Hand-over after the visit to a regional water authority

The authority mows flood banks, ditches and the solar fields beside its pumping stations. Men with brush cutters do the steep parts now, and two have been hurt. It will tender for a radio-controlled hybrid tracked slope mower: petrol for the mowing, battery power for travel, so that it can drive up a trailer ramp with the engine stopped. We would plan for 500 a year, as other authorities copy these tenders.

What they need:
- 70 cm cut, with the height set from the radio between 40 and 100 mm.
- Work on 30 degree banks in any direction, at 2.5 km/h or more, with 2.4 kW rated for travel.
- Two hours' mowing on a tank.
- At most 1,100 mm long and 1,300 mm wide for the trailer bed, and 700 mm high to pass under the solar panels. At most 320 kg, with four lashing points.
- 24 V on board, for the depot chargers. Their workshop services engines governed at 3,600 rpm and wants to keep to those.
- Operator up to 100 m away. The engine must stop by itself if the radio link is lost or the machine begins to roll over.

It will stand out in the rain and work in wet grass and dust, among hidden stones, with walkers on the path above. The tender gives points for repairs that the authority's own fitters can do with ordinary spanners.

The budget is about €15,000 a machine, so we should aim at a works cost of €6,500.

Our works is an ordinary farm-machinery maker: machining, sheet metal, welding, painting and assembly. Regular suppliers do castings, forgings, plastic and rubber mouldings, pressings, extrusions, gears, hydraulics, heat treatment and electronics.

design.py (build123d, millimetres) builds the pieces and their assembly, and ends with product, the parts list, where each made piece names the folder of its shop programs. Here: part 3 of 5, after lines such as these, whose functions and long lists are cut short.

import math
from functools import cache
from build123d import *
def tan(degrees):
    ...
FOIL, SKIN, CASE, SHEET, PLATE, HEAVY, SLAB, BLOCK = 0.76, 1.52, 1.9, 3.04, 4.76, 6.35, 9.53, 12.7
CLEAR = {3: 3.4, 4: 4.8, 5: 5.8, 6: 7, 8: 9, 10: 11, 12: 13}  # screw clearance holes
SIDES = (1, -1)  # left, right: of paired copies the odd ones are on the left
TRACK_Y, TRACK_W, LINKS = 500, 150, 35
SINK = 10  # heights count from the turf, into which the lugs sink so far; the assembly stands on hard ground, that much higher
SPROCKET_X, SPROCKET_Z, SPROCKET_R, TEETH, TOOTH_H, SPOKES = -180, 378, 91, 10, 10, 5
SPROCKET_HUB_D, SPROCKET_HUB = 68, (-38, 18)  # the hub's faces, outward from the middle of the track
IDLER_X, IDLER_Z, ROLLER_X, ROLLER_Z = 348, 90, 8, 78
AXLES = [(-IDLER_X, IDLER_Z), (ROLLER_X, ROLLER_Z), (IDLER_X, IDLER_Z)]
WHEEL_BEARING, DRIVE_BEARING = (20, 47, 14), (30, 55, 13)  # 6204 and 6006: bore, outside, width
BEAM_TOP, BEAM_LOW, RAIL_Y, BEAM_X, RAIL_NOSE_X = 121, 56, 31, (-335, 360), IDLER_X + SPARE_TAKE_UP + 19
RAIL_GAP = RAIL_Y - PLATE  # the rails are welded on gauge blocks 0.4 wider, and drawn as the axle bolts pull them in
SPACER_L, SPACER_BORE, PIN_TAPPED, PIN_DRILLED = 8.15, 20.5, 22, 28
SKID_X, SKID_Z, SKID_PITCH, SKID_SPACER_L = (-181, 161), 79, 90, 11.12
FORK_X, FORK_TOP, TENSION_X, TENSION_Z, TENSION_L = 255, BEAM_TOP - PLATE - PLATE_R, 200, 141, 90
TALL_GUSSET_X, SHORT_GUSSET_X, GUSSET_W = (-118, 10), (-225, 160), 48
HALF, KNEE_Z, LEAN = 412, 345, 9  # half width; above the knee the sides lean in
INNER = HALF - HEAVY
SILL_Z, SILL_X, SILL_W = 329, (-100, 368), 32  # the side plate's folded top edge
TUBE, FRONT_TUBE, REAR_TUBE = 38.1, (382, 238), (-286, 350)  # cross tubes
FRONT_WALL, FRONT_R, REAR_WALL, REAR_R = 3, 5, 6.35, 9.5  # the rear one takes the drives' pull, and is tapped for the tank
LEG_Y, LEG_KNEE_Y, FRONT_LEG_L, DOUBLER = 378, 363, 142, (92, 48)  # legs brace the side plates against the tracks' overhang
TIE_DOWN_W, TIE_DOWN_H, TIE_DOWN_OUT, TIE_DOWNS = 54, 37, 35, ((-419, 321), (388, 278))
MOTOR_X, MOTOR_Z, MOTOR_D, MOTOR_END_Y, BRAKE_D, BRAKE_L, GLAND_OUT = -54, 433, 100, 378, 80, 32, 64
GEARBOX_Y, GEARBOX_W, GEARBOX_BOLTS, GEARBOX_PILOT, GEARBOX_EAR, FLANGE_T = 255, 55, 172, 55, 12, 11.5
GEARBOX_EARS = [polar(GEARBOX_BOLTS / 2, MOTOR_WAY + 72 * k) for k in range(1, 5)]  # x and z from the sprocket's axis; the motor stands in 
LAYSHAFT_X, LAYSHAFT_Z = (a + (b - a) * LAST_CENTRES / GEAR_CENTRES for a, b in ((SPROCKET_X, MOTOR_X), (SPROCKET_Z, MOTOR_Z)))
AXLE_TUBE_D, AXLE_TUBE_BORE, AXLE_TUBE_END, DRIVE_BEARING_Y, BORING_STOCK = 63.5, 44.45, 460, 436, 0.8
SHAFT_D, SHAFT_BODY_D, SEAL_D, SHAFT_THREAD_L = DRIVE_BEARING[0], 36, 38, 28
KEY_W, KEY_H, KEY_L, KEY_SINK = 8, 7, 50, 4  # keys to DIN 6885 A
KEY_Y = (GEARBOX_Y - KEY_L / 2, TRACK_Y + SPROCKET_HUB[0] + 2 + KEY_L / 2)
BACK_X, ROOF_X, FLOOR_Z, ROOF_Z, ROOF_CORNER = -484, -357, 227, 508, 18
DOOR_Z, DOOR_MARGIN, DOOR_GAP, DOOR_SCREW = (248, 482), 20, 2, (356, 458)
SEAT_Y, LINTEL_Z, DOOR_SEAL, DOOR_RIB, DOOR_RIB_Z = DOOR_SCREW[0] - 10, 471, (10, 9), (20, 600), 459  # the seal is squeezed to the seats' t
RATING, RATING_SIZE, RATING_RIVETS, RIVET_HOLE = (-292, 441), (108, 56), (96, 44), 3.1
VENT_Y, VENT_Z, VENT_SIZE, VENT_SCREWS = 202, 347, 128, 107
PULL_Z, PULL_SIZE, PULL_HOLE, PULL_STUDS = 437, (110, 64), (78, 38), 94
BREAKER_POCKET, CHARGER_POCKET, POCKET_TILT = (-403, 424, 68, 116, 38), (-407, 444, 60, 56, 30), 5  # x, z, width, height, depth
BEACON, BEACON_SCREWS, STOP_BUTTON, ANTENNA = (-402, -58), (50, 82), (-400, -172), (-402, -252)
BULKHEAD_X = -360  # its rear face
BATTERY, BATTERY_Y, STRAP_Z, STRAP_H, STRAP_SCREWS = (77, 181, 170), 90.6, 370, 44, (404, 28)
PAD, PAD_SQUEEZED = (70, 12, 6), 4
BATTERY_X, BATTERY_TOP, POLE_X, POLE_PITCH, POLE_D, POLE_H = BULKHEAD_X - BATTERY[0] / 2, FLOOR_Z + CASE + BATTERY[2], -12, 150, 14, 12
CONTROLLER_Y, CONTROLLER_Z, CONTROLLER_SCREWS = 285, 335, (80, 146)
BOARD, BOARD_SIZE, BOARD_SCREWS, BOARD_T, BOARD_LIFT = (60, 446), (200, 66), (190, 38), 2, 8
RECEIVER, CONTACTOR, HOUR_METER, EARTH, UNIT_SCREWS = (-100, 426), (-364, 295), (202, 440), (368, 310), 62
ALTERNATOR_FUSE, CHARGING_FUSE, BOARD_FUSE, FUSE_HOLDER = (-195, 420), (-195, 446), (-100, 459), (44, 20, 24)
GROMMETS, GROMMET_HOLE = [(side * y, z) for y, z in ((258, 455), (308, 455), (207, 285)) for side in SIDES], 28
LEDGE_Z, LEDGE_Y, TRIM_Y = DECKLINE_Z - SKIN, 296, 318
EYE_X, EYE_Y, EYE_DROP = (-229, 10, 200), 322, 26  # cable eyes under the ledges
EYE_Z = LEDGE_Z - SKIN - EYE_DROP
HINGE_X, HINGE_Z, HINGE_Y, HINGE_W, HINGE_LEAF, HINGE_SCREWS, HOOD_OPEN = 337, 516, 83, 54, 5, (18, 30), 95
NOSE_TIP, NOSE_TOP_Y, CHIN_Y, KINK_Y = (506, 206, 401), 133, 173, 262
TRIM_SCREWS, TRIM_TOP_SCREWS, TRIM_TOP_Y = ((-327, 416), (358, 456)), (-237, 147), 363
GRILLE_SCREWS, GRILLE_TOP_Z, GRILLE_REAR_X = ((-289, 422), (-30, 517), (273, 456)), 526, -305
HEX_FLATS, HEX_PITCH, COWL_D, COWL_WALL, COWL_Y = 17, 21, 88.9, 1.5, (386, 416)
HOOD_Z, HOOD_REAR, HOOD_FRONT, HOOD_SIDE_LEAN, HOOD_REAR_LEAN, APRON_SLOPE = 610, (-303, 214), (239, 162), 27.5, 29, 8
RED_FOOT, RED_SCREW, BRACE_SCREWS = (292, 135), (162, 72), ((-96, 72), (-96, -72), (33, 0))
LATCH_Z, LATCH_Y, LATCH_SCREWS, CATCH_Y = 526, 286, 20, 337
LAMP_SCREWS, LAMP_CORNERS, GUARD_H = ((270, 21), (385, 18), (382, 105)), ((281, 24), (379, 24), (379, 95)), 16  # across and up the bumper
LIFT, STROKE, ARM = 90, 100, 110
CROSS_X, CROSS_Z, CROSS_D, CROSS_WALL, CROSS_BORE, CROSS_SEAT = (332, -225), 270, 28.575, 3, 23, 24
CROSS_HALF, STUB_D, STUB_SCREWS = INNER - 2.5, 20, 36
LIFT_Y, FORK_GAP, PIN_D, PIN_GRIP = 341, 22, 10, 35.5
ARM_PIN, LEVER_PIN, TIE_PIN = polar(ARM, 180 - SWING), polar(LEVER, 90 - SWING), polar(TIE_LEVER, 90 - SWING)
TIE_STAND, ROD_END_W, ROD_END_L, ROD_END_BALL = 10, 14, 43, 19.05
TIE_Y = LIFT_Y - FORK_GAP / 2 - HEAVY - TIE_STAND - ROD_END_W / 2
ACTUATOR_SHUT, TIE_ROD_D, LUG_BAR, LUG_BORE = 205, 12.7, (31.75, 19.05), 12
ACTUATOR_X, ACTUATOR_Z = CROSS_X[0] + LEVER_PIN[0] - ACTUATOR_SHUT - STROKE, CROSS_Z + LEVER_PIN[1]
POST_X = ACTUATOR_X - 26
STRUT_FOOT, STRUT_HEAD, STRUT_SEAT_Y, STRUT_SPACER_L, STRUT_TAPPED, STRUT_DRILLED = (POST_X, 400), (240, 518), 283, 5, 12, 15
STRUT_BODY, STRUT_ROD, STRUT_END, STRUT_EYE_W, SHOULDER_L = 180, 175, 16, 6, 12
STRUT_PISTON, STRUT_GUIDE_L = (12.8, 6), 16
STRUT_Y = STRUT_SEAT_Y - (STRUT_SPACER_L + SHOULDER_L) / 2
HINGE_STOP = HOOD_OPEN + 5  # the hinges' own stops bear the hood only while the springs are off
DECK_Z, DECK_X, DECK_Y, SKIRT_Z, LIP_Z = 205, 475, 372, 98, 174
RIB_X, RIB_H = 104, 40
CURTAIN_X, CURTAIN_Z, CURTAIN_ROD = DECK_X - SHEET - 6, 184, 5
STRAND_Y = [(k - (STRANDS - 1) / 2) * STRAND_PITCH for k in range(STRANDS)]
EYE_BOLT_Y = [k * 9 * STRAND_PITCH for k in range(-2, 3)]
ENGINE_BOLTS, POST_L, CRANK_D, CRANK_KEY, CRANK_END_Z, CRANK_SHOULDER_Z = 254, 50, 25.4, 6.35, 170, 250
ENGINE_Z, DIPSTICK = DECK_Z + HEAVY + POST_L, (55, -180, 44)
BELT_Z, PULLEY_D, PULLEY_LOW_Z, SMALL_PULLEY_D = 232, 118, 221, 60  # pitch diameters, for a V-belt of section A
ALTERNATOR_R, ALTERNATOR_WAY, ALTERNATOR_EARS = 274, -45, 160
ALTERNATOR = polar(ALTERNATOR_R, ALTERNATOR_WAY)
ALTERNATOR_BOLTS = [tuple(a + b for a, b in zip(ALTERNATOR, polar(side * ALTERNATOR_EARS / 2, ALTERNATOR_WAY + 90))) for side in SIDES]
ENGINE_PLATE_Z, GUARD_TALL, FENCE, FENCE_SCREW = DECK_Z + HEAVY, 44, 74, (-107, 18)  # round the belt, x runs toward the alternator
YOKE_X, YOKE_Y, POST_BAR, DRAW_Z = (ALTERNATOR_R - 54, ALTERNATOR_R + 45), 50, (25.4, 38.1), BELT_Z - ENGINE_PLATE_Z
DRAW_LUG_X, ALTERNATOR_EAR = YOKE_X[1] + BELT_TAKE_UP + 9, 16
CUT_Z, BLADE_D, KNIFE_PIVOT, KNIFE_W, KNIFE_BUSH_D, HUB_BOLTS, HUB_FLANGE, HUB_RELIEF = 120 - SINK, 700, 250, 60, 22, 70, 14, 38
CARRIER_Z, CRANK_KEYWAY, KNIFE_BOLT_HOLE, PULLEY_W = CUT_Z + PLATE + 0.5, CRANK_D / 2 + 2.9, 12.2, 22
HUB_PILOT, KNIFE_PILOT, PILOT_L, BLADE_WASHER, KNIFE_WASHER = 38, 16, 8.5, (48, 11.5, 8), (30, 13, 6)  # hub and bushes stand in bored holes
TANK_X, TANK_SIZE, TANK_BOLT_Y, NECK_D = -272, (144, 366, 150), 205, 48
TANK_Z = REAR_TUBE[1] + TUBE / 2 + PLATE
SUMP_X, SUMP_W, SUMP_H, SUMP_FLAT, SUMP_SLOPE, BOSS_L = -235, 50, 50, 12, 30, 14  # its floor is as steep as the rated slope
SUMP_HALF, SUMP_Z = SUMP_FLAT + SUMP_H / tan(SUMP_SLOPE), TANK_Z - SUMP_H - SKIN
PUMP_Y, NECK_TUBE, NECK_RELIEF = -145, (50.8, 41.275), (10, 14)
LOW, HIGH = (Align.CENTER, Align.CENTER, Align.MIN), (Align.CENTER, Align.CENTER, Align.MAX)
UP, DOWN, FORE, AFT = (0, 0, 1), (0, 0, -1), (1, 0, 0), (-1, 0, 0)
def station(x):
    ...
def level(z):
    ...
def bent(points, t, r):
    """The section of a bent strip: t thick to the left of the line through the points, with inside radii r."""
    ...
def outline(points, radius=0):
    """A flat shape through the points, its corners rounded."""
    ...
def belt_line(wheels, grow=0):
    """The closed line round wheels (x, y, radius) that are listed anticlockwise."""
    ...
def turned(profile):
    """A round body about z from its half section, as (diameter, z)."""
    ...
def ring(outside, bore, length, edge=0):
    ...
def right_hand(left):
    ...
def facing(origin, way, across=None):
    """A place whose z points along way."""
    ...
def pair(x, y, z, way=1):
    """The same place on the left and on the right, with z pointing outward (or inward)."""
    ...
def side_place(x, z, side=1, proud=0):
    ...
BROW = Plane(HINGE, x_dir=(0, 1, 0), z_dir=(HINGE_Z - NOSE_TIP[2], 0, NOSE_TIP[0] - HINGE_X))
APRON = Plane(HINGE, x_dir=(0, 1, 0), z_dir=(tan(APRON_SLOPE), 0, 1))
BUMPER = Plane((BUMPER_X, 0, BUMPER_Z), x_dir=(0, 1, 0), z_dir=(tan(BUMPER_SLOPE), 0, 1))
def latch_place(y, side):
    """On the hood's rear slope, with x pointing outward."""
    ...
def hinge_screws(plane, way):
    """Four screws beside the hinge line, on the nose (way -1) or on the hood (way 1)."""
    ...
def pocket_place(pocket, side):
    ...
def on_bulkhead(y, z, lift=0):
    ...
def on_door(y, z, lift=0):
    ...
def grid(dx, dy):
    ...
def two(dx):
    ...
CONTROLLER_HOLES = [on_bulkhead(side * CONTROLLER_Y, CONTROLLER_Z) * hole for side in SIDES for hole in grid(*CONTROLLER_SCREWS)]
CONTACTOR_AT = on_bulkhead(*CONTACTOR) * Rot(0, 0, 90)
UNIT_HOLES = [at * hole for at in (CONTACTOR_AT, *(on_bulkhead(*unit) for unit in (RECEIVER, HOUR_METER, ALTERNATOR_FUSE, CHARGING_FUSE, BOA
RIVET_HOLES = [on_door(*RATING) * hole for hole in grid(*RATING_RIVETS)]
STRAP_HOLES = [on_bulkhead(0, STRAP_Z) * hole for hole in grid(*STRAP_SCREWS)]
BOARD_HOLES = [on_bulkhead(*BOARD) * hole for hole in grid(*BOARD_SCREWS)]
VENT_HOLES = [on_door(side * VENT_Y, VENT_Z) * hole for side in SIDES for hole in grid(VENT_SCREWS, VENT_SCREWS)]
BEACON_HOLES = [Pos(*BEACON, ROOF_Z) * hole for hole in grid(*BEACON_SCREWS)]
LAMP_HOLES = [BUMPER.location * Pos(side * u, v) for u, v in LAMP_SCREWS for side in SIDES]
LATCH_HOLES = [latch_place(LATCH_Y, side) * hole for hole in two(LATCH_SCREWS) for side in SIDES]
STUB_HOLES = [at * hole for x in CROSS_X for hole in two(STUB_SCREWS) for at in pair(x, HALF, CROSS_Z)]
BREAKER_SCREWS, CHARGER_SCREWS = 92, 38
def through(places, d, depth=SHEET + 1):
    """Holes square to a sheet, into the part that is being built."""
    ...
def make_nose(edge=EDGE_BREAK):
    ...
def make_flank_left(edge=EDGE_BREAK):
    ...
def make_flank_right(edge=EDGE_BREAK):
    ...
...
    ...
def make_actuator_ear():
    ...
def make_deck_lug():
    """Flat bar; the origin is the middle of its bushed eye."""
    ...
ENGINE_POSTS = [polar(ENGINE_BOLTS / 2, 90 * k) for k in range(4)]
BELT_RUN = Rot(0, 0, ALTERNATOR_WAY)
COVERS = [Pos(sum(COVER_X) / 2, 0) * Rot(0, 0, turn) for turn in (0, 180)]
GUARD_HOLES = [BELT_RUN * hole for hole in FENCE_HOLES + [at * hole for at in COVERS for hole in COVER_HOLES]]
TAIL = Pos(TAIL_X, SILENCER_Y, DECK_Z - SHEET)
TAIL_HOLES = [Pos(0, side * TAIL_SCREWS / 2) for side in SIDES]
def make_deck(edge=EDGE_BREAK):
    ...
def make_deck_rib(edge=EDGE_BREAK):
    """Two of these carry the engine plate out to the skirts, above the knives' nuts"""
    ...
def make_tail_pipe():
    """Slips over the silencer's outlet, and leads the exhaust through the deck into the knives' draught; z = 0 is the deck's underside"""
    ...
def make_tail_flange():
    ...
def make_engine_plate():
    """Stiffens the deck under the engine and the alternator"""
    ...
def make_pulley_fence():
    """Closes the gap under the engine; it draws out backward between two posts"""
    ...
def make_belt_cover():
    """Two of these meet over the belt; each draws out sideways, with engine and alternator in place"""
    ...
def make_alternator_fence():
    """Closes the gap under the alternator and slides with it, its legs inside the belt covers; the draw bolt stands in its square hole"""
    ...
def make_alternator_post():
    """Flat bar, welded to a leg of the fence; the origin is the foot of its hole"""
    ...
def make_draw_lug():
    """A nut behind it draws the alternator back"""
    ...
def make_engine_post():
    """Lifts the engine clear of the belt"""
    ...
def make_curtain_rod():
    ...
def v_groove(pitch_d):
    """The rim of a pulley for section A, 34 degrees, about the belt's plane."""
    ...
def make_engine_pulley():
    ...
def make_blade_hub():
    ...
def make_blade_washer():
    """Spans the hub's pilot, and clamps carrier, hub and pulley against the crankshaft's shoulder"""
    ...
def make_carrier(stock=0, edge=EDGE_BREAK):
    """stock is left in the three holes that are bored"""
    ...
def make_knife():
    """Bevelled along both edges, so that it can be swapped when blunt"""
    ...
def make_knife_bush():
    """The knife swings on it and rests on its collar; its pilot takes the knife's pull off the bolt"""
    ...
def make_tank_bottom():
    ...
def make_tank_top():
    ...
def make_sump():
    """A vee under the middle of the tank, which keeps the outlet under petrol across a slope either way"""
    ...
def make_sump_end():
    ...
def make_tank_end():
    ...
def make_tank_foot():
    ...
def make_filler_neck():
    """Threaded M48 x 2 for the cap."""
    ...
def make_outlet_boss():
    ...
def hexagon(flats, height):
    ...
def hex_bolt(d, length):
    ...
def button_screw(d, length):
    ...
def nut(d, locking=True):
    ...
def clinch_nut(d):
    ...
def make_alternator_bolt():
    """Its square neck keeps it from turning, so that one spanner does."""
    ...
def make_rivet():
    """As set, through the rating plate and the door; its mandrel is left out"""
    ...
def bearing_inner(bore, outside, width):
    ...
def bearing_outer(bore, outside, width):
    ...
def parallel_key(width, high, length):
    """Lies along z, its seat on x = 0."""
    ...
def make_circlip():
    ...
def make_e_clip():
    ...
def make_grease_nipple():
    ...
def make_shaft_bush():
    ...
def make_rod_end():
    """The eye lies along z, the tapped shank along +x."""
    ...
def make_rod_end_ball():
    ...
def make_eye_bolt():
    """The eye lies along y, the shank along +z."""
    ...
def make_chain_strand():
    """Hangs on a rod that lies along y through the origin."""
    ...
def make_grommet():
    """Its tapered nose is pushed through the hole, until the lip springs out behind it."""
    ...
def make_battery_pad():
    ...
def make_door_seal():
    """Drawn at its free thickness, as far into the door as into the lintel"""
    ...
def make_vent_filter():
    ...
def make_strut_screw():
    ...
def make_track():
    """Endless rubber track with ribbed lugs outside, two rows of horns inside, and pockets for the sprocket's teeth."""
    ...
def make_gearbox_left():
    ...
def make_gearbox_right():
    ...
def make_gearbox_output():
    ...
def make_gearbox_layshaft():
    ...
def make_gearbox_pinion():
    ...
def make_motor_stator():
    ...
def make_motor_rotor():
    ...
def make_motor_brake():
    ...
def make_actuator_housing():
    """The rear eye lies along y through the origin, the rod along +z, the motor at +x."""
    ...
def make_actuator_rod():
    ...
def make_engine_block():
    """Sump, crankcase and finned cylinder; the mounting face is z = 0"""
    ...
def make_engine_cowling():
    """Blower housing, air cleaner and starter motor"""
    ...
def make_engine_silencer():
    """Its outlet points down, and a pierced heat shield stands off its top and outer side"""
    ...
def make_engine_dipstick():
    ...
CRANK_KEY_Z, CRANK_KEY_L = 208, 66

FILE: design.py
def make_engine_crankshaft():
    """With flywheel and turning grass screen; keyed 25.4 end, tapped 7/16-20"""
    end, shoulder = CRANK_END_Z - ENGINE_Z, CRANK_SHOULDER_Z - ENGINE_Z
    with BuildPart() as crank:
        add(turned([(11.11, end), (CRANK_D - 1.6, end), (CRANK_D, end + 0.8), (CRANK_D, shoulder), (35, shoulder), (35, 182), (205, 182), (205, 225), (120, 240), (120, 292), (200, 292),
                    (200, 298), (150, 310), (0, 314), (0, end + 32), (11.11, end + 32)]))
        with Locations((0, 0, 310)), PolarLocations(68, 16):
            Box(52, 9, 22, mode=Mode.SUBTRACT)
        with Locations((CRANK_D / 2 - 3.6, 0, CRANK_KEY_Z - ENGINE_Z)):
            add(parallel_key(CRANK_KEY, CRANK_KEY, CRANK_KEY_L), mode=Mode.SUBTRACT)
    return crank.part


def make_alternator():
    """The ears' underside is z = 0"""
    with BuildPart() as case:
        with BuildSketch():
            SlotCenterToCenter(ALTERNATOR_EARS, 28)
        extrude(amount=ALTERNATOR_EAR)
        add(turned([(0, 0), (124, 0), (124, 36), (118, 36), (118, 76), (124, 76), (124, 112), (100, 128), (0, 128)]))
        with Locations((0, 0, 98)), PolarLocations(62, 14):
            Box(12, 9, 22, mode=Mode.SUBTRACT)
        through(two(ALTERNATOR_EARS), CLEAR[10], ALTERNATOR_EAR + 1)
        through([Pos()], 17.2, 110)
        through([Pos(0, 0, 56)], 77, 26)
    return case.part


def make_alternator_rotor():
    top = ENGINE_Z - BELT_Z
    return turned([(0, -11), *v_groove(SMALL_PULLEY_D), (17, 11), (17, top + 33), (76, top + 33), (76, top + 79), (17, top + 79), (17, top + 109), (0, top + 109)])


def make_v_belt():
    line = belt_line([(0, 0, PULLEY_D / 2), (*ALTERNATOR, SMALL_PULLEY_D / 2)])
    section = [(3.3, 5.5 + 3.3 * tan(17)), (-4.7, 5.5 - 4.7 * tan(17))]
    with BuildPart() as belt:
        with BuildSketch(Plane(line @ 0, x_dir=(line % 0).cross(Vector(UP)), z_dir=line % 0)):
            add(outline(section + [(r, -z) for r, z in section[::-1]]))
        sweep(path=line)
    return belt.part


def make_fuel_cap():
    with BuildPart() as cap:
        add(turned([(NECK_D, 0), (62, 0), (62, 18), (56, 22), (0, 22), (0, 14), (NECK_D, 14)]))
        with Locations((0, 0, 10)), PolarLocations(33, 10):
            Cylinder(4.5, 30, mode=Mode.SUBTRACT)
    return cap.part


def make_fuel_outlet():
    with BuildPart() as outlet:
        add(hexagon(17, 16))
        Cylinder(5, 10, align=HIGH)
        with Locations(facing((0, 0, 9), (0, -1, 0))):
            Cylinder(3.5, 24, align=LOW)
            Cylinder(2, 24, align=LOW, mode=Mode.SUBTRACT)
        through([Pos()], 5, 11.5)
    return outlet.part


def flanged_unit(width, high, deep, screws=two(UNIT_SCREWS), flange=(UNIT_SCREWS + 12, 22)):
    """An electrical unit on a thin mounting flange, for M4 screws"""
    with BuildPart() as unit:
        with BuildSketch():
            RectangleRounded(*flange, 4)
        extrude(amount=3)
        with BuildSketch():
            RectangleRounded(width, high, 4)
        extrude(amount=deep)
        through(screws, CLEAR[4])
    return unit.part


def make_controller():
    with BuildPart() as controller:
        add(flanged_unit(96, 128, 52, grid(*CONTROLLER_SCREWS), (96, 160)))
        with Locations((0, -8, 52)), GridLocations(10, 0, 8, 1):
            Box(6, 112, 20, mode=Mode.SUBTRACT)  # cooling fins
    return controller.part


def make_battery():
    with BuildPart() as battery:
        Box(*BATTERY, align=LOW)
        fillet(battery.edges().filter_by_position(Axis.Z, 1, BATTERY[2]), 3)
        with Locations((POLE_X, 0, BATTERY[2])), GridLocations(0, POLE_PITCH, 1, 2):
            Cylinder(POLE_D / 2, POLE_H, align=LOW)
    return battery.part


def make_breaker():
    with BuildPart() as breaker:
        with BuildSketch():
            RectangleRounded(54, 104, 5)
        extrude(amount=5)
        Box(36, 64, 26, align=HIGH)
        Box(36, 46, 17, align=LOW)
        with Locations((0, 4, 17)):
            Box(32, 9, 8, align=LOW)
        through([Pos(0, side * BREAKER_SCREWS / 2) for side in SIDES], CLEAR[4], 6)
    return breaker.part


def make_breaker_cover():
    with BuildPart() as cover:
        with BuildSketch(level(5)):
            RectangleRounded(52, 78, 6)
        extrude(amount=27, taper=5)
        with BuildSketch(level(5)):
            RectangleRounded(48, 74, 4)
        extrude(amount=25, taper=5, mode=Mode.SUBTRACT)
    return cover.part


def make_charging_socket():
    with BuildPart() as socket:
        add(flanged_unit(28, 36, 14, two(CHARGER_SCREWS), (48, 38)))
        Cylinder(11, 22, align=HIGH)
    return socket.part


def make_beacon_base():
    with BuildPart() as base:
        with BuildSketch():
            RectangleRounded(BEACON_SCREWS[0] + 24, BEACON_SCREWS[1] + 18, 9)
        extrude(amount=7)
        Cylinder(36, 12, align=LOW)
        through(grid(*BEACON_SCREWS), CLEAR[4], 8)
    return base.part


def make_beacon_lens():
    return turned([(0, 12), (68, 12), (66, 52), (58, 59), (0, 61)])


def make_beacon_cage():
    with BuildPart() as cage:
        for radius, z in ((38.5, 15), (38.5, 28), (38.5, 41), (38, 54), (32, 65), (17, 66)):
            with Locations((0, 0, z)):
                add(ring(2 * radius + 2.4, 2 * radius - 2.4, 2.4, 0.7))
        with BuildSketch(Plane.XZ):
            add(bent([(39, 7), (39, 67.8), (-39, 67.8), (-39, 7)], 2, 11))
        bow = extrude(amount=1, both=True, mode=Mode.PRIVATE)
        with PolarLocations(0, 2, 60, 120):
            add(bow)
    return cage.part


def make_stop_guard():
    with BuildPart() as guard:
        add(turned([(22.3, 0), (71, 0), (77, 41), (71, 41), (66, 2.5), (22.3, 2.5)]))
        with BuildSketch(station(-18)), Locations((0, 38)):
            RectangleRounded(56, 60, 12)
        extrude(amount=-30, mode=Mode.SUBTRACT)
    return guard.part


def make_stop_body():
    with BuildPart() as body:
        add(turned([(0, -16), (22, -16), (22, 2.5), (29.5, 2.5), (29.5, 13.5), (0, 13.5)]))
    return body.part


def make_stop_head():
    return turned([(0, 13.5), (20, 13.5), (20, 24), (40, 26), (40, 34), (33, 39), (0, 41)])


def make_stop_contacts():
    """Fixing ring and contact block."""
    with BuildPart() as block:
        add(ring(29, 22, 14.1))
        with Locations((0, 0, 14.1)):
            Box(30, 38, 27, align=LOW)
    return block.part


def make_antenna():
    return turned([(0, -12), (12, -12), (12, 0), (46, 0), (46, 17), (43, 19), (0, 19)])


def make_antenna_nut():
    with BuildPart() as part:
        add(hexagon(17, 4))
        through([Pos()], 12, 5)
    return part.part


def make_vent():
    with BuildPart() as vent:
        with BuildSketch():
            RectangleRounded(VENT_SIZE, VENT_SIZE, 8)
            with Locations((0, -2)), GridLocations(0, 21, 1, 5):
                Rectangle(70, 8, mode=Mode.SUBTRACT)
        extrude(amount=1.5)
        with BuildPart(mode=Mode.PRIVATE) as louvre:
            with BuildSketch(level(1.5)):
                add(outline([(-45, -7), (45, -7), (41, 9), (-41, 9)]))
            with BuildSketch(level(9)):
                add(outline([(-39, -7), (39, -7), (37, -3), (-37, -3)]))
            loft()
            with BuildSketch(Plane.YZ):
                add(outline([(-8, 1), (5, 1), (-4, 7.5), (-8, 7.5)]))
            extrude(amount=37, both=True, mode=Mode.SUBTRACT)
        with GridLocations(0, 21, 1, 5):
            add(louvre.part)
        through(grid(VENT_SCREWS, VENT_SCREWS), CLEAR[4], 2)
    return vent.part


def make_door_pull():
    with BuildPart() as pull:
        with BuildSketch():
            RectangleRounded(*PULL_SIZE, 5)
        extrude(amount=3, taper=25)
        with BuildSketch():
            RectangleRounded(*PULL_HOLE, 3)
        extrude(amount=-17)
        with BuildSketch(level(3)), Locations((0, -2)):
            RectangleRounded(PULL_HOLE[0] - 6, PULL_HOLE[1] - 8, 4)
        extrude(amount=-18, mode=Mode.SUBTRACT)
        with Locations(*two(PULL_STUDS)):
            Cylinder(2, 9, align=HIGH)
    return pull.part


@cache
def make_lamp_left():
    """Sits under the bumper's window; the guard's screws go into its flange."""
    with BuildPart() as lamp:
        with BuildSketch(level(-SHEET)):
            with Locations(*LAMP_SCREWS):
                Circle(6)
            make_hull()
        extrude(amount=-7)
        with BuildSketch(level(-24)):
            add(lamp_window(0.6))
        extrude(amount=26)
        with Locations((352, 42, 2), (328, 39, 2), (361, 64, 2)):
            Cone(9, 4, 6, align=LOW)
        through([Pos(*hole) for hole in LAMP_SCREWS], 4, 12)
    return lamp.part


def make_lamp_right():
    return right_hand(make_lamp_left())


def hinge_leaf(slope, way, knuckles):
    """The hinge line is y; the leaf lies under a sheet that falls forward at slope."""
    with BuildPart() as leaf:
        with Locations(Rot(0, slope, 0)):
            with Locations((way * 16, 0, -SKIN)):
                Box(20, HINGE_W, HINGE_LEAF, align=HIGH)
            for y, width in knuckles:
                with Locations((way * 4, y, -SKIN)):
                    Box(8, width, 2.8, align=HIGH)
        for y, width in knuckles:
            with Locations((0, y, 0)):
                Cylinder(4.5, width, rotation=(90, 0, 0))
        through([Rot(0, slope, 0) * Pos(way * HINGE_SCREWS[0], side * HINGE_SCREWS[1] / 2) for side in SIDES], 5, 8)
    return leaf.part


BROW_SLOPE = math.degrees(math.atan2(HINGE_Z - NOSE_TIP[2], NOSE_TIP[0] - HINGE_X))


def make_hinge_fixed():
    with BuildPart() as leaf:
        add(hinge_leaf(BROW_SLOPE, 1, [(side * HINGE_W * 3 / 8, HINGE_W / 4) for side in SIDES]))
        Cylinder(2.45, HINGE_W, rotation=(90, 0, 0))
    return leaf.part


def make_hinge_moving():
    """Its tooth meets the fixed leaf a little beyond the gas springs' reach."""
    with BuildPart() as leaf:
        add(hinge_leaf(APRON_SLOPE, -1, [(0, HINGE_W / 2 - 0.4)]))
        with Locations(Rot(0, BROW_SLOPE - HINGE_STOP, 0) * Pos(5.5, 0, -SKIN)):
            Box(5, HINGE_W / 2 - 0.4, 3.5, align=LOW)
        through([Rot(90, 0, 0)], 5, HINGE_W)
    return leaf.part


def strut_eye():
    """The pin lies along z, the strut along +x."""
    with BuildPart() as eye:
        Cylinder(6, STRUT_EYE_W)
        Box(STRUT_END, 9.6, STRUT_EYE_W, align=(Align.MIN, Align.CENTER, Align.CENTER))
        through([Pos()], 6.1)
    return eye.part


def make_strut_tube():
    bore, guide = STRUT_PISTON[0] + 0.2, STRUT_BODY - STRUT_GUIDE_L
    with BuildPart() as tube:
        add(strut_eye())
        with Locations(facing((STRUT_END, 0, 0), FORE)):
            add(turned([(0, 0), (11, 0), (15, 3), (15, STRUT_BODY - 1), (13, STRUT_BODY), (6.2, STRUT_BODY), (6.2, guide), (bore, guide), (bore, 6), (0, 6)]))
    return tube.part


def make_strut_rod():
    """At full length its piston meets the guide in the tube's mouth."""
    with BuildPart() as rod:
        add(strut_eye())
        with Locations(facing((STRUT_END, 0, 0), FORE)):
            Cylinder(6 / 2, STRUT_ROD, align=LOW)
        with Locations(facing((STRUT_END + STRUT_ROD, 0, 0), AFT)):
            Cylinder(STRUT_PISTON[0] / 2, STRUT_PISTON[1], align=LOW)
    return rod.part


LATCH_PIVOT, BAIL_PIVOT = (20, 0, 14), (-2, 0, 12)


def make_latch_base():
    with BuildPart() as base:
        with Locations((4, 0, 0)):
            Box(44, 22, 2, align=LOW)
        with Locations((LATCH_PIVOT[0], 0, 0)):
            Box(11, 7.6, 19, align=LOW)
        with Locations(LATCH_PIVOT):
            Cylinder(2, 13, rotation=(90, 0, 0))
        through(two(LATCH_SCREWS), 4.5)
    return base.part


def latch_tongue():
    """The end of the lever that its grip is pushed onto."""
    with BuildPart() as tongue:
        with Locations((-38, 0, 18)):
            Box(34, 11, 3)
    return tongue.part


def make_latch_lever():
    with BuildPart() as lever:
        with BuildSketch(Plane.XZ):
            add(outline([(25, 9), (25, 19), (-22, 21), (-22, 15), (-8, 7), (5, 7)], 2))
        extrude(amount=6, both=True)
        add(latch_tongue())
        with Locations((8, 0, 14)):
            Box(46, 8, 30, mode=Mode.SUBTRACT)
        through([Pos(*pivot) * Rot(90, 0, 0) for pivot in (LATCH_PIVOT, BAIL_PIVOT)], 4.1, 8)
    return lever.part


def make_latch_grip():
    with BuildPart() as grip:
        with BuildSketch(level(14)), Locations((-41, 0)):
            RectangleRounded(38, 16, 5)
        extrude(amount=8)
        chamfer(grip.edges().group_by(Axis.Z)[-1], 1.5)
        add(latch_tongue(), mode=Mode.SUBTRACT)
    return grip.part


def make_latch_bail():
    """A U-bolt on a trunnion, with its adjusting nuts."""
    x, _, z = BAIL_PIVOT
    inside = 9
    bow = CATCH_Y - LATCH_Y + 0.3 - math.sqrt(inside ** 2 - (BLOCK / 2) ** 2) - x  # the middle of its round end
    with BuildPart() as bail:
        with BuildSketch(Plane((x, 0, z - 1), x_dir=FORE, z_dir=(0.06, 0, 1))):
            SlotCenterPoint((0, 0), (bow, 0), 2 * (inside + 4))
            SlotCenterPoint((0, 0), (bow, 0), 2 * inside, mode=Mode.SUBTRACT)
            split(bisect_by=Plane.YZ.offset(-5))
        extrude(amount=2, both=True)
        chamfer(bail.edges().filter_by(lambda edge: edge.length > 4.1 and edge.center().X > x), 1)
        with Locations(BAIL_PIVOT):
            Cylinder(1.95, 16.5, rotation=(90, 0, 0))
        with Locations(*[(x, side * 11, z - 0.5) for side in SIDES]):
            Box(7, 8, 8)
            Cylinder(3.3, 15, rotation=(0, 90, 0))
    return bail.part


def make_standoff():
    with BuildPart() as standoff:
        add(hexagon(5.5, BOARD_LIFT))
        Cylinder(3 / 2, 5, align=HIGH)
        through([Pos(0, 0, BOARD_LIFT)], 3, BOARD_LIFT - 1.5)
    return standoff.part


# ---------------------------------------------------------------- where the copies go

HERE, UNDER = [Pos()], Rot(180, 0, 0)


def sides(x, y, z):
    return [Pos(x, side * y, z) for side in SIDES]


def lifted(places, by, turn=Pos()):
    return [at * Pos(0, 0, by) * turn for at in places]


def axles(y, way=1, wheels=AXLES):
    return [at for x, z in wheels for at in pair(x, TRACK_Y + y, z, way)]


def drive(y, way=1):
    return pair(SPROCKET_X, y, SPROCKET_Z, way)


def motor(y):
    return pair(MOTOR_X, y, MOTOR_Z)


def pins(points, y, way=1):
    return [at for x, z in points for at in pair(x, y, z, way)]


SKID_BOLTS = [(x + step * SKID_PITCH / 2, SKID_Z) for x in SKID_X for step in SIDES]
WHEEL_BEARINGS = axles(SPACER_L / 2) + axles(-SPACER_L / 2, -1)
DECK_PINS = [(x + ARM_PIN[0], CROSS_Z + ARM_PIN[1]) for x in CROSS_X]
TIE_PINS = [(x + TIE_PIN[0], CROSS_Z + TIE_PIN[1]) for x in CROSS_X]
ACTUATOR_PINS = [(ACTUATOR_X, ACTUATOR_Z), (CROSS_X[0] + LEVER_PIN[0], ACTUATOR_Z)]
CRANK_Y, FORK_IN = [LIFT_Y + step * (FORK_GAP + HEAVY) / 2 for step in SIDES], LIFT_Y - FORK_GAP / 2 - HEAVY
PIVOT_PINS = pins(DECK_PINS[:1], FORK_IN + 2 * HEAVY + FORK_GAP, -1) + pins(DECK_PINS[1:] + ACTUATOR_PINS, FORK_IN)
ACTUATORS = [Plane((ACTUATOR_X, side * LIFT_Y, ACTUATOR_Z), x_dir=UP, z_dir=FORE).location for side in SIDES]
ROD_ENDS = [facing((x, side * TIE_Y, z), (0, side, 0), way) for (x, z), way in zip(TIE_PINS, (AFT, FORE)) for side in SIDES]
TIE_ROD_NUTS = [at * facing((ROD_END_L, 0, 0), FORE) for at in ROD_ENDS]
GEARBOX_HOLES = pins([(SPROCKET_X + x, SPROCKET_Z + z) for x, z in GEARBOX_EARS], GEARBOX_Y - GEARBOX_EAR, -1)
ENGINE, KNIVES = [Pos(0, 0, ENGINE_Z)], [Rot(0, 0, turn) * Pos(KNIFE_PIVOT, 0, CUT_Z) for turn in (0, 180)]
ALTERNATOR_AT = Pos(*ALTERNATOR) * Rot(0, 0, ALTERNATOR_WAY + 90)
CURTAINS = [Rot(0, 0, turn) * Pos(CURTAIN_X, 0, CURTAIN_Z) for turn in (0, 180)]
EYE_BOLTS = [at * Pos(0, y) * Rot(0, 90, 0) for at in CURTAINS for y in EYE_BOLT_Y]
HINGES, LATCHES = sides(HINGE_X, HINGE_Y, HINGE_Z), [latch_place(LATCH_Y, side) for side in SIDES]
TRIM_HOLES = [side_place(x, z, side) for x, z in TRIM_SCREWS for side in SIDES] + [at for x in TRIM_TOP_SCREWS for at in sides(x, TRIM_TOP_Y, LEDGE_Z)]
GRILLE_HOLES = [side_place(x, z, side) for x, z in GRILLE_SCREWS for side in SIDES]
RED_HOLES, BRACE_HOLES = sides(*RED_SCREW, HOOD_Z), [Pos(*hole, HOOD_Z) for hole in BRACE_SCREWS]
BREAKER, CHARGER = pocket_place(BREAKER_POCKET, -1) * Pos(0, 0, -BREAKER_POCKET[4]), pocket_place(CHARGER_POCKET, 1) * Pos(0, 0, -CHARGER_POCKET[4])
BREAKER_HOLES, CHARGER_HOLES = [BREAKER * Pos(0, side * BREAKER_SCREWS / 2) for side in SIDES], [CHARGER * hole for hole in two(CHARGER_SCREWS)]
PUMP = facing((REAR_TUBE[0] + TUBE / 2, PUMP_Y, REAR_TUBE[1]), FORE)
TANK_TOP_Z = TANK_Z + TANK_SIZE[2]
FLIP_Y = Rot(0, 180, 0)
FRONT_LEGS = [at * Rot(0, -45, 0) * Pos(-(TUBE / 2 - FRONT_R) * math.sqrt(2) - FRONT_R, 0) for at in sides(FRONT_TUBE[0], (INNER + LEG_Y) / 2, FRONT_TUBE[1])]
DOUBLERS = lifted(pair(BULKHEAD_X + PLATE + DOUBLER[1] / 2, INNER, SILL_Z - 1 - DOUBLER[0] / 2, -1), 0, Rot(0, 0, 90)) + pair(BULKHEAD_X - DOUBLER[0] / 2, HALF - CASE, KNEE_Z - 2 - DOUBLER[1] / 2, -1)
CABLE_EYES = [facing((x, side * EYE_Y, EYE_Z), FORE) for x in EYE_X for side in SIDES]
PADS = [on_bulkhead(side * BATTERY_Y, STRAP_Z, BATTERY[0] + PAD_SQUEEZED) for side in SIDES] + pair(BATTERY_X, BATTERY_Y + BATTERY[1] / 2 + PAD_SQUEEZED, STRAP_Z)
PADS += lifted(sides(BULKHEAD_X - BATTERY[0] + PAD[1] / 2, BATTERY_Y, BATTERY_TOP), PAD_SQUEEZED, Rot(0, 0, 90))
ON_ENGINE_PLATE = Pos(0, 0, ENGINE_PLATE_Z)
ALTERNATOR_POSTS = [ON_ENGINE_PLATE * Pos(*bolt) * BELT_RUN * Rot(0, 0, turn) for bolt, turn in zip(ALTERNATOR_BOLTS, (0, 180))]
DRAW_BOLT, DRAW_SEAT = (ON_ENGINE_PLATE * BELT_RUN * facing((x, 0, DRAW_Z), way) for x, way in ((YOKE_X[1], AFT), (DRAW_LUG_X + SLAB, FORE)))
ALTERNATOR_SEATS = lifted(ALTERNATOR_POSTS, POST_L + ALTERNATOR_EAR) + [DRAW_SEAT]
OUTLET = Pos(SUMP_X, 0, SUMP_Z - BOSS_L) * FLIP_Y
STRUT_WAY = Vector(STRUT_FOOT[0] - STRUT_HEAD[0], 0, STRUT_FOOT[1] - STRUT_HEAD[1]).normalized()
STRUT_TUBES, STRUT_RODS = ([facing((x, side * STRUT_Y, z), (0, side, 0), way) for side in SIDES] for (x, z), way in ((STRUT_HEAD, STRUT_WAY), (STRUT_FOOT, -STRUT_WAY)))
STRUT_SEATS = pins((STRUT_HEAD, STRUT_FOOT), STRUT_SEAT_Y, -1)

if __name__ == "__main__":
    counts = {}

    def copies(name, piece, places):
        counts[name] = len(places)
        return [Pos(0, 0, SINK) * at * piece for at in places]

    assembly = Compound(children=[
        *copies("Side plate left", make_side_plate_left(), HERE),  # Side plate left
        *copies("Side plate right", make_side_plate_right(), HERE),  # Side plate right
        *copies("Track beam left", make_track_beam_left(), HERE),  # Track beam left
        *copies("Track beam right", make_track_beam_right(), HERE),  # Track beam right
        *copies("Inner rail", make_inner_rail(), sides(0, TRACK_Y - RAIL_Y + PLATE / 2, 0)),  # Inner rail
        *copies("Tall gusset", make_tall_gusset(), [facing((x, side * HALF, BEAM_TOP), (side, 0, 0), (0, side, 0)) for x in TALL_GUSSET_X for side in SIDES]),  # Tall gusset
        *copies("Short gusset", make_short_gusset(), [facing((x, side * HALF, BEAM_TOP), (side, 0, 0), (0, side, 0)) for x in SHORT_GUSSET_X for side in SIDES]),  # Short gusset
        *copies("Tension lug", make_tension_lug(), [at * Rot(0, 0, turn) for at, turn in zip(sides(TENSION_X + BLOCK / 2, TRACK_Y, 0), (0, 180))]),  # Tension lug
        *copies("Axle tube", make_axle_tube(), drive(0)),  # Axle tube
        *copies("Gearbox flange", make_gearbox_flange(), sides(SPROCKET_X, GEARBOX_Y + FLANGE_T / 2, SPROCKET_Z)),  # Gearbox flange
        *copies("Front tube", make_front_tube(), [Pos(FRONT_TUBE[0], 0, FRONT_TUBE[1])]),  # Front tube
        *copies("Rear tube", make_rear_tube(), [Pos(REAR_TUBE[0], 0, REAR_TUBE[1])]),  # Rear tube
        *copies("Front leg", make_front_leg(), FRONT_LEGS),  # Front leg
        *copies("Rear leg", make_rear_leg(), [Pos(REAR_TUBE[0], 0, 0) * Rot(0, 0, turn) for turn in (0, 180)]),  # Rear leg
        *copies("Doubler", make_doubler(), DOUBLERS),  # Doubler
        *copies("Actuator post", make_actuator_post(), [Pos(POST_X, 0, 0) * Rot(0, 0, turn) for turn in (0, 180)]),  # Actuator post
        *copies("Actuator ear", make_actuator_ear(), [at for y in CRANK_Y for at in sides(ACTUATOR_X, y, ACTUATOR_Z)]),  # Actuator ear
        *copies("Bumper", make_bumper(), HERE),  # Bumper
        *copies("Tie down", make_tie_down(), [facing((x, side * HALF, z), (0, side, 0), (side, 0, 0)) for x, z in TIE_DOWNS for side in SIDES]),  # Tie down
        *copies("Cabinet", make_cabinet(), HERE),  # Cabinet
        *copies("Bulkhead", make_bulkhead(), HERE),  # Bulkhead
        *copies("Breaker pocket", make_breaker_pocket(), [pocket_place(BREAKER_POCKET, -1)]),  # Breaker pocket
        *copies("Charger pocket", make_charger_pocket(), [pocket_place(CHARGER_POCKET, 1)]),  # Charger pocket
        *copies("Door seat", make_door_seat(), [facing((BACK_X + CASE + HEAVY / 2, 0, 0), (side, 0, 0), (0, side, 0)) for side in SIDES]),  # Door seat
        *copies("Lintel", make_lintel(), [Pos(BACK_X + CASE + HEAVY, 0, LINTEL_Z)]),  # Lintel
        *copies("Nose", make_nose(), HERE),  # Nose
        *copies("Flank left", make_flank_left(), HERE),  # Flank left
        *copies("Flank right", make_flank_right(), HERE),  # Flank right
        *copies("Shoulder left", make_shoulder_left(), HERE),  # Shoulder left
        *copies("Shoulder right", make_shoulder_right(), HERE),  # Shoulder right
        *copies("Cable eye", make_cable_eye(), CABLE_EYES),  # Cable eye
        *copies("Trim left", make_trim_left(), HERE),  # Trim left
        *copies("Trim right", make_trim_right(), HERE),  # Trim right
        *copies("Catch", make_catch(), [latch_place(CATCH_Y, side) for side in SIDES]),  # Catch
        *copies("Grille left", make_grille_left(), HERE),  # Grille left
        *copies("Grille right", make_grille_right(), HERE),  # Grille right
        *copies("Cowl ring", make_cowl_ring(), motor(COWL_Y[0])),  # Cowl ring
        *copies("Cowl face", make_cowl_face(), motor(COWL_Y[1])),  # Cowl face
        *copies("Hood", make_hood(), HERE),  # Hood
        *copies("Hood apron", make_hood_apron(), HERE),  # Hood apron
        *copies("Hood front", make_hood_front(), HERE),  # Hood front
        *copies("Hood brace", make_hood_brace(), [Pos(0, 0, HOOD_Z - SKIN)]),  # Hood brace
        *copies("Strut lug", make_strut_lug(), sides(STRUT_HEAD[0], STRUT_SEAT_Y + SLAB / 2, STRUT_HEAD[1])),  # Strut lug
        *copies("Hood rib", make_hood_rib(), HERE),  # Hood rib
        *copies("Door", make_door(), HERE),  # Door

        *copies("Door tongue", make_door_tongue(), [on_door(0, DOOR_Z[0] + 7, -2 * CASE)]),  # Door tongue
        *copies("Door rib", make_door_rib(), [Pos(BACK_X + CASE, 0, DOOR_RIB_Z)]),  # Door rib
        *copies("Rating plate", make_rating_plate(), [on_door(*RATING)]),  # Rating plate
        *copies("Guard base", make_guard_base(), [BUMPER.location, BUMPER.location * Pos(0, 0, SKIN) * FLIP_Y]),  # Guard base
        *copies("Lamp guard left", make_lamp_guard_left(), [BUMPER.location]),  # Lamp guard left
        *copies("Lamp guard right", make_lamp_guard_right(), [BUMPER.location * Rot(0, 0, 180)]),  # Lamp guard right
        *copies("Battery strap", make_battery_strap(), [on_bulkhead(0, STRAP_Z)]),  # Battery strap
        *copies("Control board", make_control_board(), [on_bulkhead(*BOARD, BOARD_LIFT)]),  # Control board
        *copies("Drive shaft", make_drive_shaft(), drive(0)),  # Drive shaft
        *copies("Seal sleeve", make_seal_sleeve(), drive(DRIVE_BEARING_Y + DRIVE_BEARING[2])),  # Seal sleeve
        *copies("Sprocket", make_sprocket(), drive(TRACK_Y)),  # Sprocket
        *copies("Idler", make_idler(), axles(0, 1, AXLES[::2])),  # Idler
        *copies("Roller", make_roller(), axles(0, 1, AXLES[1:2])),  # Roller
        *copies("Wheel pin", make_wheel_pin(), axles(0)),  # Wheel pin
        *copies("Grease spacer", make_grease_spacer(), axles(-SPACER_L / 2)),  # Grease spacer
        *copies("Wheel spacer", make_wheel_spacer(), axles(SPACER_L / 2 + WHEEL_BEARING[2], 1, AXLES[:2]) + axles(-SPACER_L / 2 - WHEEL_BEARING[2], -1, AXLES[:2])),  # Wheel spacer
        *copies("Fork spacer", make_fork_spacer(), axles(SPACER_L / 2 + WHEEL_BEARING[2], 1, AXLES[2:]) + axles(-SPACER_L / 2 - WHEEL_BEARING[2], -1, AXLES[2:])),  # Fork spacer
        *copies("Fork leg", make_fork_leg(), [at for step in SIDES for at in [Plane.XZ.location * Pos(IDLER_X, IDLER_Z, -side * (TRACK_Y + step * (RAIL_GAP - 0.015 - PLATE / 2))) for side in SIDES]]),  # Fork leg
        *copies("Fork back", make_fork_back(), sides(FORK_X, TRACK_Y, 0)),  # Fork back
        *copies("Skid", make_skid(), [at for step in SIDES for x in SKID_X for at in sides(x, TRACK_Y + step * (SKID_SPACER_L + SLAB) / 2, SKID_Z)]),  # Skid
        *copies("Skid spacer", make_skid_spacer(), [at for step in (-1, 0, 1) for at in axles(step * (SKID_SPACER_L + SLAB) - SKID_SPACER_L / 2, 1, SKID_BOLTS)]),  # Skid spacer
        *copies("Cross shaft", make_cross_shaft(), [facing((x, 0, CROSS_Z), (0, 1, 0)) for x in CROSS_X]),  # Cross shaft
        *copies("Front crank", make_front_crank(), [at for y in CRANK_Y for at in sides(CROSS_X[0], y, CROSS_Z)]),  # Front crank
        *copies("Rear crank", make_rear_crank(), [at for y in CRANK_Y for at in sides(CROSS_X[1], y, CROSS_Z)]),  # Rear crank
        *copies("Stub pin", make_stub_pin(), [at for x in CROSS_X for at in pair(x, HALF, CROSS_Z)]),  # Stub pin
        *copies("Pivot pin", make_pivot_pin(), PIVOT_PINS),  # Pivot pin
        *copies("Tie rod", make_tie_rod(), [facing(((TIE_PINS[0][0] + TIE_PINS[1][0]) / 2, side * TIE_Y, TIE_PINS[0][1]), FORE) for side in SIDES]),  # Tie rod
        *copies("Tie stud", make_tie_stud(), pins(TIE_PINS, FORK_IN, -1)),  # Tie stud
        *copies("Deck", make_deck(), HERE),  # Deck
        *copies("Deck rib", make_deck_rib(), [Pos(side * RIB_X, 0, DECK_Z - SHEET) for side in SIDES]),  # Deck rib
        *copies("Tail pipe", make_tail_pipe(), [TAIL]),  # Tail pipe
        *copies("Tail flange", make_tail_flange(), [TAIL]),  # Tail flange
        *copies("Engine plate", make_engine_plate(), [Pos(0, 0, DECK_Z)]),  # Engine plate
        *copies("Pulley fence", make_pulley_fence(), [ON_ENGINE_PLATE * BELT_RUN]),  # Pulley fence
        *copies("Belt cover", make_belt_cover(), [ON_ENGINE_PLATE * BELT_RUN * at for at in COVERS]),  # Belt cover
        *copies("Alternator fence", make_alternator_fence(), [ON_ENGINE_PLATE * BELT_RUN]),  # Alternator fence
        *copies("Alternator post", make_alternator_post(), ALTERNATOR_POSTS),  # Alternator post
        *copies("Draw lug", make_draw_lug(), [ON_ENGINE_PLATE * BELT_RUN * Pos(DRAW_LUG_X, 0)]),  # Draw lug
        *copies("Deck lug", make_deck_lug(), [at for x, z in DECK_PINS for at in sides(x, LIFT_Y, z)]),  # Deck lug
        *copies("Engine post", make_engine_post(), [Pos(*post, ENGINE_PLATE_Z) for post in ENGINE_POSTS]),  # Engine post
        *copies("Curtain rod", make_curtain_rod(), [at * Rot(90, 0, 0) for at in CURTAINS]),  # Curtain rod
        *copies("Engine pulley", make_engine_pulley(), [Pos(0, 0, BELT_Z)]),  # Engine pulley
        *copies("Blade hub", make_blade_hub(), [Pos(0, 0, CARRIER_Z + SLAB)]),  # Blade hub
        *copies("Blade washer", make_blade_washer(), [Pos(0, 0, CARRIER_Z) * UNDER]),  # Blade washer
        *copies("Carrier", make_carrier(), [Pos(0, 0, CARRIER_Z)]),  # Carrier
        *copies("Knife", make_knife(), KNIVES),  # Knife
        *copies("Knife bush", make_knife_bush(), KNIVES),  # Knife bush
        *copies("Tank bottom", make_tank_bottom(), [Pos(TANK_X, 0, TANK_Z)]),  # Tank bottom
        *copies("Tank top", make_tank_top(), [Pos(TANK_X, 0, TANK_TOP_Z) * UNDER]),  # Tank top
        *copies("Tank end", make_tank_end(), sides(TANK_X, (TANK_SIZE[1] + SKIN) / 2, TANK_Z + TANK_SIZE[2] / 2)),  # Tank end
        *copies("Tank foot", make_tank_foot(), [Pos(REAR_TUBE[0], 0, TANK_Z - PLATE)]),  # Tank foot
        *copies("Filler neck", make_filler_neck(), [Pos(TANK_X, 0, TANK_TOP_Z)]),  # Filler neck
        *copies("Sump", make_sump(), [Pos(SUMP_X, 0, TANK_Z)]),  # Sump
        *copies("Sump end", make_sump_end(), [Pos(SUMP_X + side * (SUMP_W + SKIN) / 2, 0, TANK_Z) for side in SIDES]),  # Sump end
        *copies("Outlet boss", make_outlet_boss(), [Pos(SUMP_X, 0, SUMP_Z) * UNDER]),  # Outlet boss
        *copies("Track", make_track(), sides(0, TRACK_Y, 0)),  # Track
        *copies("Gearbox left", make_gearbox_left(), [drive(GEARBOX_Y)[0]]),  # Gearbox left
        *copies("Gearbox right", make_gearbox_right(), [drive(GEARBOX_Y)[1]]),  # Gearbox right
        *copies("Gearbox output", make_gearbox_output(), drive(GEARBOX_Y)),  # Gearbox output
        *copies("Gearbox layshaft", make_gearbox_layshaft(), pair(LAYSHAFT_X, GEARBOX_Y, LAYSHAFT_Z)),  # Gearbox layshaft
        *copies("Gearbox pinion", make_gearbox_pinion(), motor(GEARBOX_Y)),  # Gearbox pinion
        *copies("Motor stator", make_motor_stator(), motor(GEARBOX_Y)),  # Motor stator
        *copies("Motor rotor", make_motor_rotor(), motor(GEARBOX_Y)),  # Motor rotor
        *copies("Motor brake", make_motor_brake(), motor(MOTOR_END_Y)),  # Motor brake
        *copies("Actuator housing", make_actuator_housing(), ACTUATORS),  # Actuator housing
        *copies("Actuator rod", make_actuator_rod(), lifted(ACTUATORS, STROKE)),  # Actuator rod
        *copies("Engine block", make_engine_block(), ENGINE),  # Engine block
        *copies("Engine cowling", make_engine_cowling(), ENGINE),  # Engine cowling
        *copies("Engine silencer", make_engine_silencer(), ENGINE),  # Engine silencer
        *copies("Engine dipstick", make_engine_dipstick(), [ENGINE[0] * Pos(*DIPSTICK)]),  # Engine dipstick
        *copies("Engine crankshaft", make_engine_crankshaft(), ENGINE),  # Engine crankshaft
        *copies("Alternator", make_alternator(), [ENGINE[0] * ALTERNATOR_AT]),  # Alternator
        *copies("Alternator rotor", make_alternator_rotor(), [Pos(*ALTERNATOR, BELT_Z)]),  # Alternator rotor
        *copies("V belt", make_v_belt(), [Pos(0, 0, BELT_Z)]),  # V belt
        *copies("Chain strand", make_chain_strand(), [at * Pos(0, y) for at in CURTAINS for y in STRAND_Y]),  # Chain strand
        *copies("Eye bolt", make_eye_bolt(), EYE_BOLTS),  # Eye bolt
        *copies("Rod clip", ring(11.5, CURTAIN_ROD - 0.08, 0.8), [at * facing((0, side * (STRAND_Y[-1] + 9), 0), (0, side, 0)) for at in CURTAINS for side in SIDES]),  # Rod clip
        *copies("Rod end", make_rod_end(), ROD_ENDS),  # Rod end
        *copies("Rod end ball", make_rod_end_ball(), ROD_ENDS),  # Rod end ball
        *copies("Shaft bush", make_shaft_bush(), pins([(x, CROSS_Z) for x in CROSS_X], CROSS_HALF)),  # Shaft bush
        *copies("Lug bush", ring(LUG_BORE, PIN_D, 15), pins(DECK_PINS, LIFT_Y - 7.5)),  # Lug bush
        *copies("Wheel bearing inner", bearing_inner(*WHEEL_BEARING), WHEEL_BEARINGS),  # Wheel bearing inner
        *copies("Wheel bearing outer", bearing_outer(*WHEEL_BEARING), WHEEL_BEARINGS),  # Wheel bearing outer
        *copies("Drive bearing inner", bearing_inner(*DRIVE_BEARING), drive(DRIVE_BEARING_Y)),  # Drive bearing inner
        *copies("Drive bearing outer", bearing_outer(*DRIVE_BEARING), drive(DRIVE_BEARING_Y)),  # Drive bearing outer
        *copies("Circlip", make_circlip(), drive(DRIVE_BEARING_Y + DRIVE_BEARING[2] + 0.1)),  # Circlip
        *copies("Shaft seal", ring(DRIVE_BEARING[1], SEAL_D, 7), drive(AXLE_TUBE_END - 8)),  # Shaft seal
        *copies("Drive key", parallel_key(KEY_W, KEY_H, KEY_L), [at * Pos(SHAFT_D / 2 - KEY_SINK, 0) for y in KEY_Y for at in drive(y)]),  # Drive key
        *copies("Crank key", parallel_key(CRANK_KEY, CRANK_KEY, CRANK_KEY_L), [Pos(CRANK_D / 2 - 3.6, 0, CRANK_KEY_Z)]),  # Crank key
        *copies("Grease nipple", make_grease_nipple(), axles(-RAIL_Y - 6, -1)),  # Grease nipple
        *copies("Pin clip", make_e_clip(), lifted(PIVOT_PINS, PIN_GRIP + 0.05)),  # Pin clip
        *copies("Fuel cap", make_fuel_cap(), [Pos(TANK_X, 0, TANK_TOP_Z + 14)]),  # Fuel cap
        *copies("Fuel outlet", make_fuel_outlet(), [OUTLET]),  # Fuel outlet
        *copies("Fuel pump", flanged_unit(46, 34, 40), [PUMP]),  # Fuel pump
        *copies("Battery", make_battery(), sides(BATTERY_X, BATTERY_Y, FLOOR_Z + CASE)),  # Battery
        *copies("Battery pad", make_battery_pad(), PADS),  # Battery pad
        *copies("Controller", make_controller(), [on_bulkhead(side * CONTROLLER_Y, CONTROLLER_Z) for side in SIDES]),  # Controller
        *copies("Receiver", flanged_unit(48, 40, 20), [on_bulkhead(*RECEIVER)]),  # Receiver
        *copies("Contactor", flanged_unit(48, 56, 62), [CONTACTOR_AT]),  # Contactor
        *copies("Hour meter", flanged_unit(48, 30, 18), [on_bulkhead(*HOUR_METER)]),  # Hour meter
        *copies("Charging fuse", flanged_unit(*FUSE_HOLDER), [on_bulkhead(*CHARGING_FUSE)]),  # Charging fuse
        *copies("Alternator fuse", flanged_unit(*FUSE_HOLDER), [on_bulkhead(*ALTERNATOR_FUSE)]),  # Alternator fuse
        *copies("Board fuse", flanged_unit(*FUSE_HOLDER), [on_bulkhead(*BOARD_FUSE)]),  # Board fuse
        *copies("Breaker", make_breaker(), [BREAKER]),  # Breaker
        *copies("Breaker cover", make_breaker_cover(), [BREAKER]),  # Breaker cover
        *copies("Charging socket", make_charging_socket(), [CHARGER]),  # Charging socket
        *copies("Beacon base", make_beacon_base(), [Pos(*BEACON, ROOF_Z)]),  # Beacon base
        *copies("Beacon lens", make_beacon_lens(), [Pos(*BEACON, ROOF_Z)]),  # Beacon lens
        *copies("Beacon cage", make_beacon_cage(), [Pos(*BEACON, ROOF_Z)]),  # Beacon cage
        *copies("Stop guard", make_stop_guard(), [Pos(*STOP_BUTTON, ROOF_Z)]),  # Stop guard
        *copies("Stop body", make_stop_body(), [Pos(*STOP_BUTTON, ROOF_Z)]),  # Stop body
        *copies("Stop head", make_stop_head(), [Pos(*STOP_BUTTON, ROOF_Z)]),  # Stop head
        *copies("Stop contacts", make_stop_contacts(), [Pos(*STOP_BUTTON, ROOF_Z - CASE) * UNDER]),  # Stop contacts
        *copies("Antenna", make_antenna(), [Pos(*ANTENNA, ROOF_Z)]),  # Antenna
        *copies("Antenna nut", make_antenna_nut(), [Pos(*ANTENNA, ROOF_Z - CASE) * UNDER]),  # Antenna nut
        *copies("Vent", make_vent(), [on_door(side * VENT_Y, VENT_Z) for side in SIDES]),  # Vent
        *copies("Vent filter", make_vent_filter(), [on_door(side * VENT_Y, VENT_Z, -CASE) for side in SIDES]),  # Vent filter
        *copies("Door seal", make_door_seal(), [on_door(0, LINTEL_Z + DOOR_SEAL[0] / 2, -CASE - (HEAVY + DOOR_SEAL[1]) / 2)]),  # Door seal
        *copies("Rivet", make_rivet(), lifted(RIVET_HOLES, FOIL)),  # Rivet
        *copies("Door pull", make_door_pull(), [on_door(0, PULL_Z)]),  # Door pull
        *copies("Lamp left", make_lamp_left(), [BUMPER.location]),  # Lamp left
        *copies("Lamp right", make_lamp_right(), [BUMPER.location * Rot(0, 0, 180)]),  # Lamp right
        *copies("Hinge fixed", make_hinge_fixed(), HINGES),  # Hinge fixed
        *copies("Hinge moving", make_hinge_moving(), HINGES),  # Hinge moving
        *copies("Latch base", make_latch_base(), LATCHES),  # Latch base
        *copies("Latch lever", make_latch_lever(), LATCHES),  # Latch lever
        *copies("Latch grip", make_latch_grip(), LATCHES),  # Latch grip
        *copies("Latch bail", make_latch_bail(), LATCHES),  # Latch bail
        *copies("Strut tube", make_strut_tube(), STRUT_TUBES),  # Strut tube
        *copies("Strut rod", make_strut_rod(), STRUT_RODS),  # Strut rod
        *copies("Strut screw", make_strut_screw(), STRUT_SEATS),  # Strut screw
        *copies("Strut spacer", ring(12, 6.2, STRUT_SPACER_L), STRUT_SEATS),  # Strut spacer
        *copies("Grommet", make_grommet(), [facing((BULKHEAD_X, y, z), FORE) for y, z in GROMMETS] + CABLE_EYES),  # Grommet
        *copies("Board standoff", make_standoff(), BOARD_HOLES),  # Board standoff
        *copies("Axle washer", ring(24, 13, 2.5), axles(RAIL_Y)),  # Axle washer
        *copies("Axle bolt", hex_bolt(12, 25), axles(RAIL_Y + 2.5)),  # Axle bolt
        *copies("Washer", ring(20, 10.5, 2), axles(RAIL_Y, 1, SKID_BOLTS) + [Pos(*post, DECK_Z - SHEET) * UNDER for post in ENGINE_POSTS] + ALTERNATOR_SEATS),  # Washer
        *copies("Skid bolt", hex_bolt(10, 80), axles(RAIL_Y + 2, 1, SKID_BOLTS)),  # Skid bolt
        *copies("Lock nut", nut(10), axles(-RAIL_Y, -1, SKID_BOLTS) + pins(TIE_PINS, TIE_Y - ROD_END_W / 2, -1) + lifted(ALTERNATOR_SEATS, 2)),  # Lock nut
        *copies("Tension screw", hex_bolt(10, TENSION_L), [facing((FORK_X - TENSION_L, side * TRACK_Y, TENSION_Z), AFT) for side in SIDES]),  # Tension screw
        *copies("Jam nut", nut(10, False), [facing((TENSION_X, side * TRACK_Y, TENSION_Z), AFT) for side in SIDES] + TIE_ROD_NUTS),  # Jam nut
        *copies("Gearbox bolt", hex_bolt(8, 25), GEARBOX_HOLES),  # Gearbox bolt
        *copies("Sprocket washer", ring(40, 17, 6), drive(TRACK_Y + SPROCKET_HUB[1])),  # Sprocket washer
        *copies("Sprocket nut", nut(16), drive(TRACK_Y + SPROCKET_HUB[1] + 6)),  # Sprocket nut
        *copies("Engine bolt", hex_bolt(10, 80), [Pos(*post, DECK_Z - SHEET - 2) * UNDER for post in ENGINE_POSTS]),  # Engine bolt
        *copies("Alternator bolt", make_alternator_bolt(), lifted(ALTERNATOR_POSTS, -HEAVY - SHEET, UNDER) + [DRAW_BOLT]),  # Alternator bolt
        *copies("Hub bolt", hex_bolt(10, 25), [Pos(0, side * HUB_BOLTS / 2, CARRIER_Z) * UNDER for side in SIDES]),  # Hub bolt
        *copies("Blade bolt", hex_bolt(11.11, 82.5), [Pos(0, 0, CARRIER_Z - BLADE_WASHER[2]) * UNDER]),  # Blade bolt
        *copies("Knife bolt", hex_bolt(12, 45), lifted(KNIVES, -4, UNDER)),  # Knife bolt
        *copies("Knife washer", ring(*KNIFE_WASHER), lifted(KNIVES, CARRIER_Z + SLAB - CUT_Z)),  # Knife washer
        *copies("Knife nut", nut(12), lifted(KNIVES, CARRIER_Z + SLAB + KNIFE_WASHER[2] - CUT_Z)),  # Knife nut
        *copies("Tail screw", hex_bolt(6, 12), lifted([TAIL * hole for hole in TAIL_HOLES], -SHEET, UNDER)),  # Tail screw
        *copies("Tail nut", clinch_nut(6), lifted([TAIL * hole for hole in TAIL_HOLES], SHEET)),  # Tail nut
        *copies("Earth screw", hex_bolt(6, 12), [on_bulkhead(*EARTH)]),  # Earth screw
        *copies("Curtain nut", nut(5), lifted(EYE_BOLTS, DECK_X - CURTAIN_X)),  # Curtain nut
        *copies("Tank bolt", hex_bolt(6, 12), sides(REAR_TUBE[0], TANK_BOLT_Y, TANK_Z)),  # Tank bolt
        *copies("Cap screw", button_screw(6, 12), lifted(STUB_HOLES, 5)),  # Cap screw
        *copies("Door screw", button_screw(6, 8), [on_door(side * DOOR_SCREW[0], DOOR_SCREW[1]) for side in SIDES]),  # Door screw
        *copies("Trim screw", button_screw(5, 6), lifted(TRIM_HOLES, SKIN)),  # Trim screw
        *copies("Front screw", button_screw(5, 6), RED_HOLES),  # Front screw
        *copies("Brace screw", button_screw(5, 8), BRACE_HOLES),  # Brace screw
        *copies("Hinge screw", button_screw(5, 8), hinge_screws(BROW, -1) + hinge_screws(APRON, 1)),  # Hinge screw
        *copies("Strap screw", button_screw(4, 8), lifted(STRAP_HOLES, SHEET)),  # Strap screw
        *copies("Grille screw", button_screw(4, 6), lifted(GRILLE_HOLES, SKIN)),  # Grille screw
        *copies("Lamp screw", button_screw(4, 12), lifted(LAMP_HOLES, SKIN)),  # Lamp screw
        *copies("Vent screw", button_screw(4, 6), lifted(VENT_HOLES, 1.5)),  # Vent screw
        *copies("Latch screw", button_screw(4, 6), lifted(LATCH_HOLES, 2)),  # Latch screw
        *copies("Beacon screw", button_screw(4, 12), lifted(BEACON_HOLES, 7)),  # Beacon screw
        *copies("Unit screw", button_screw(4, 8), lifted(CONTROLLER_HOLES + UNIT_HOLES + [PUMP * hole for hole in two(UNIT_SCREWS)], 3)),  # Unit screw
        *copies("Breaker screw", button_screw(4, 10), lifted(BREAKER_HOLES, 5)),  # Breaker screw
        *copies("Socket screw", button_screw(4, 8), lifted(CHARGER_HOLES, 3)),  # Socket screw
        *copies("Guard screw", button_screw(4, 6), lifted(GUARD_HOLES, ENGINE_PLATE_Z + SKIN)),  # Guard screw
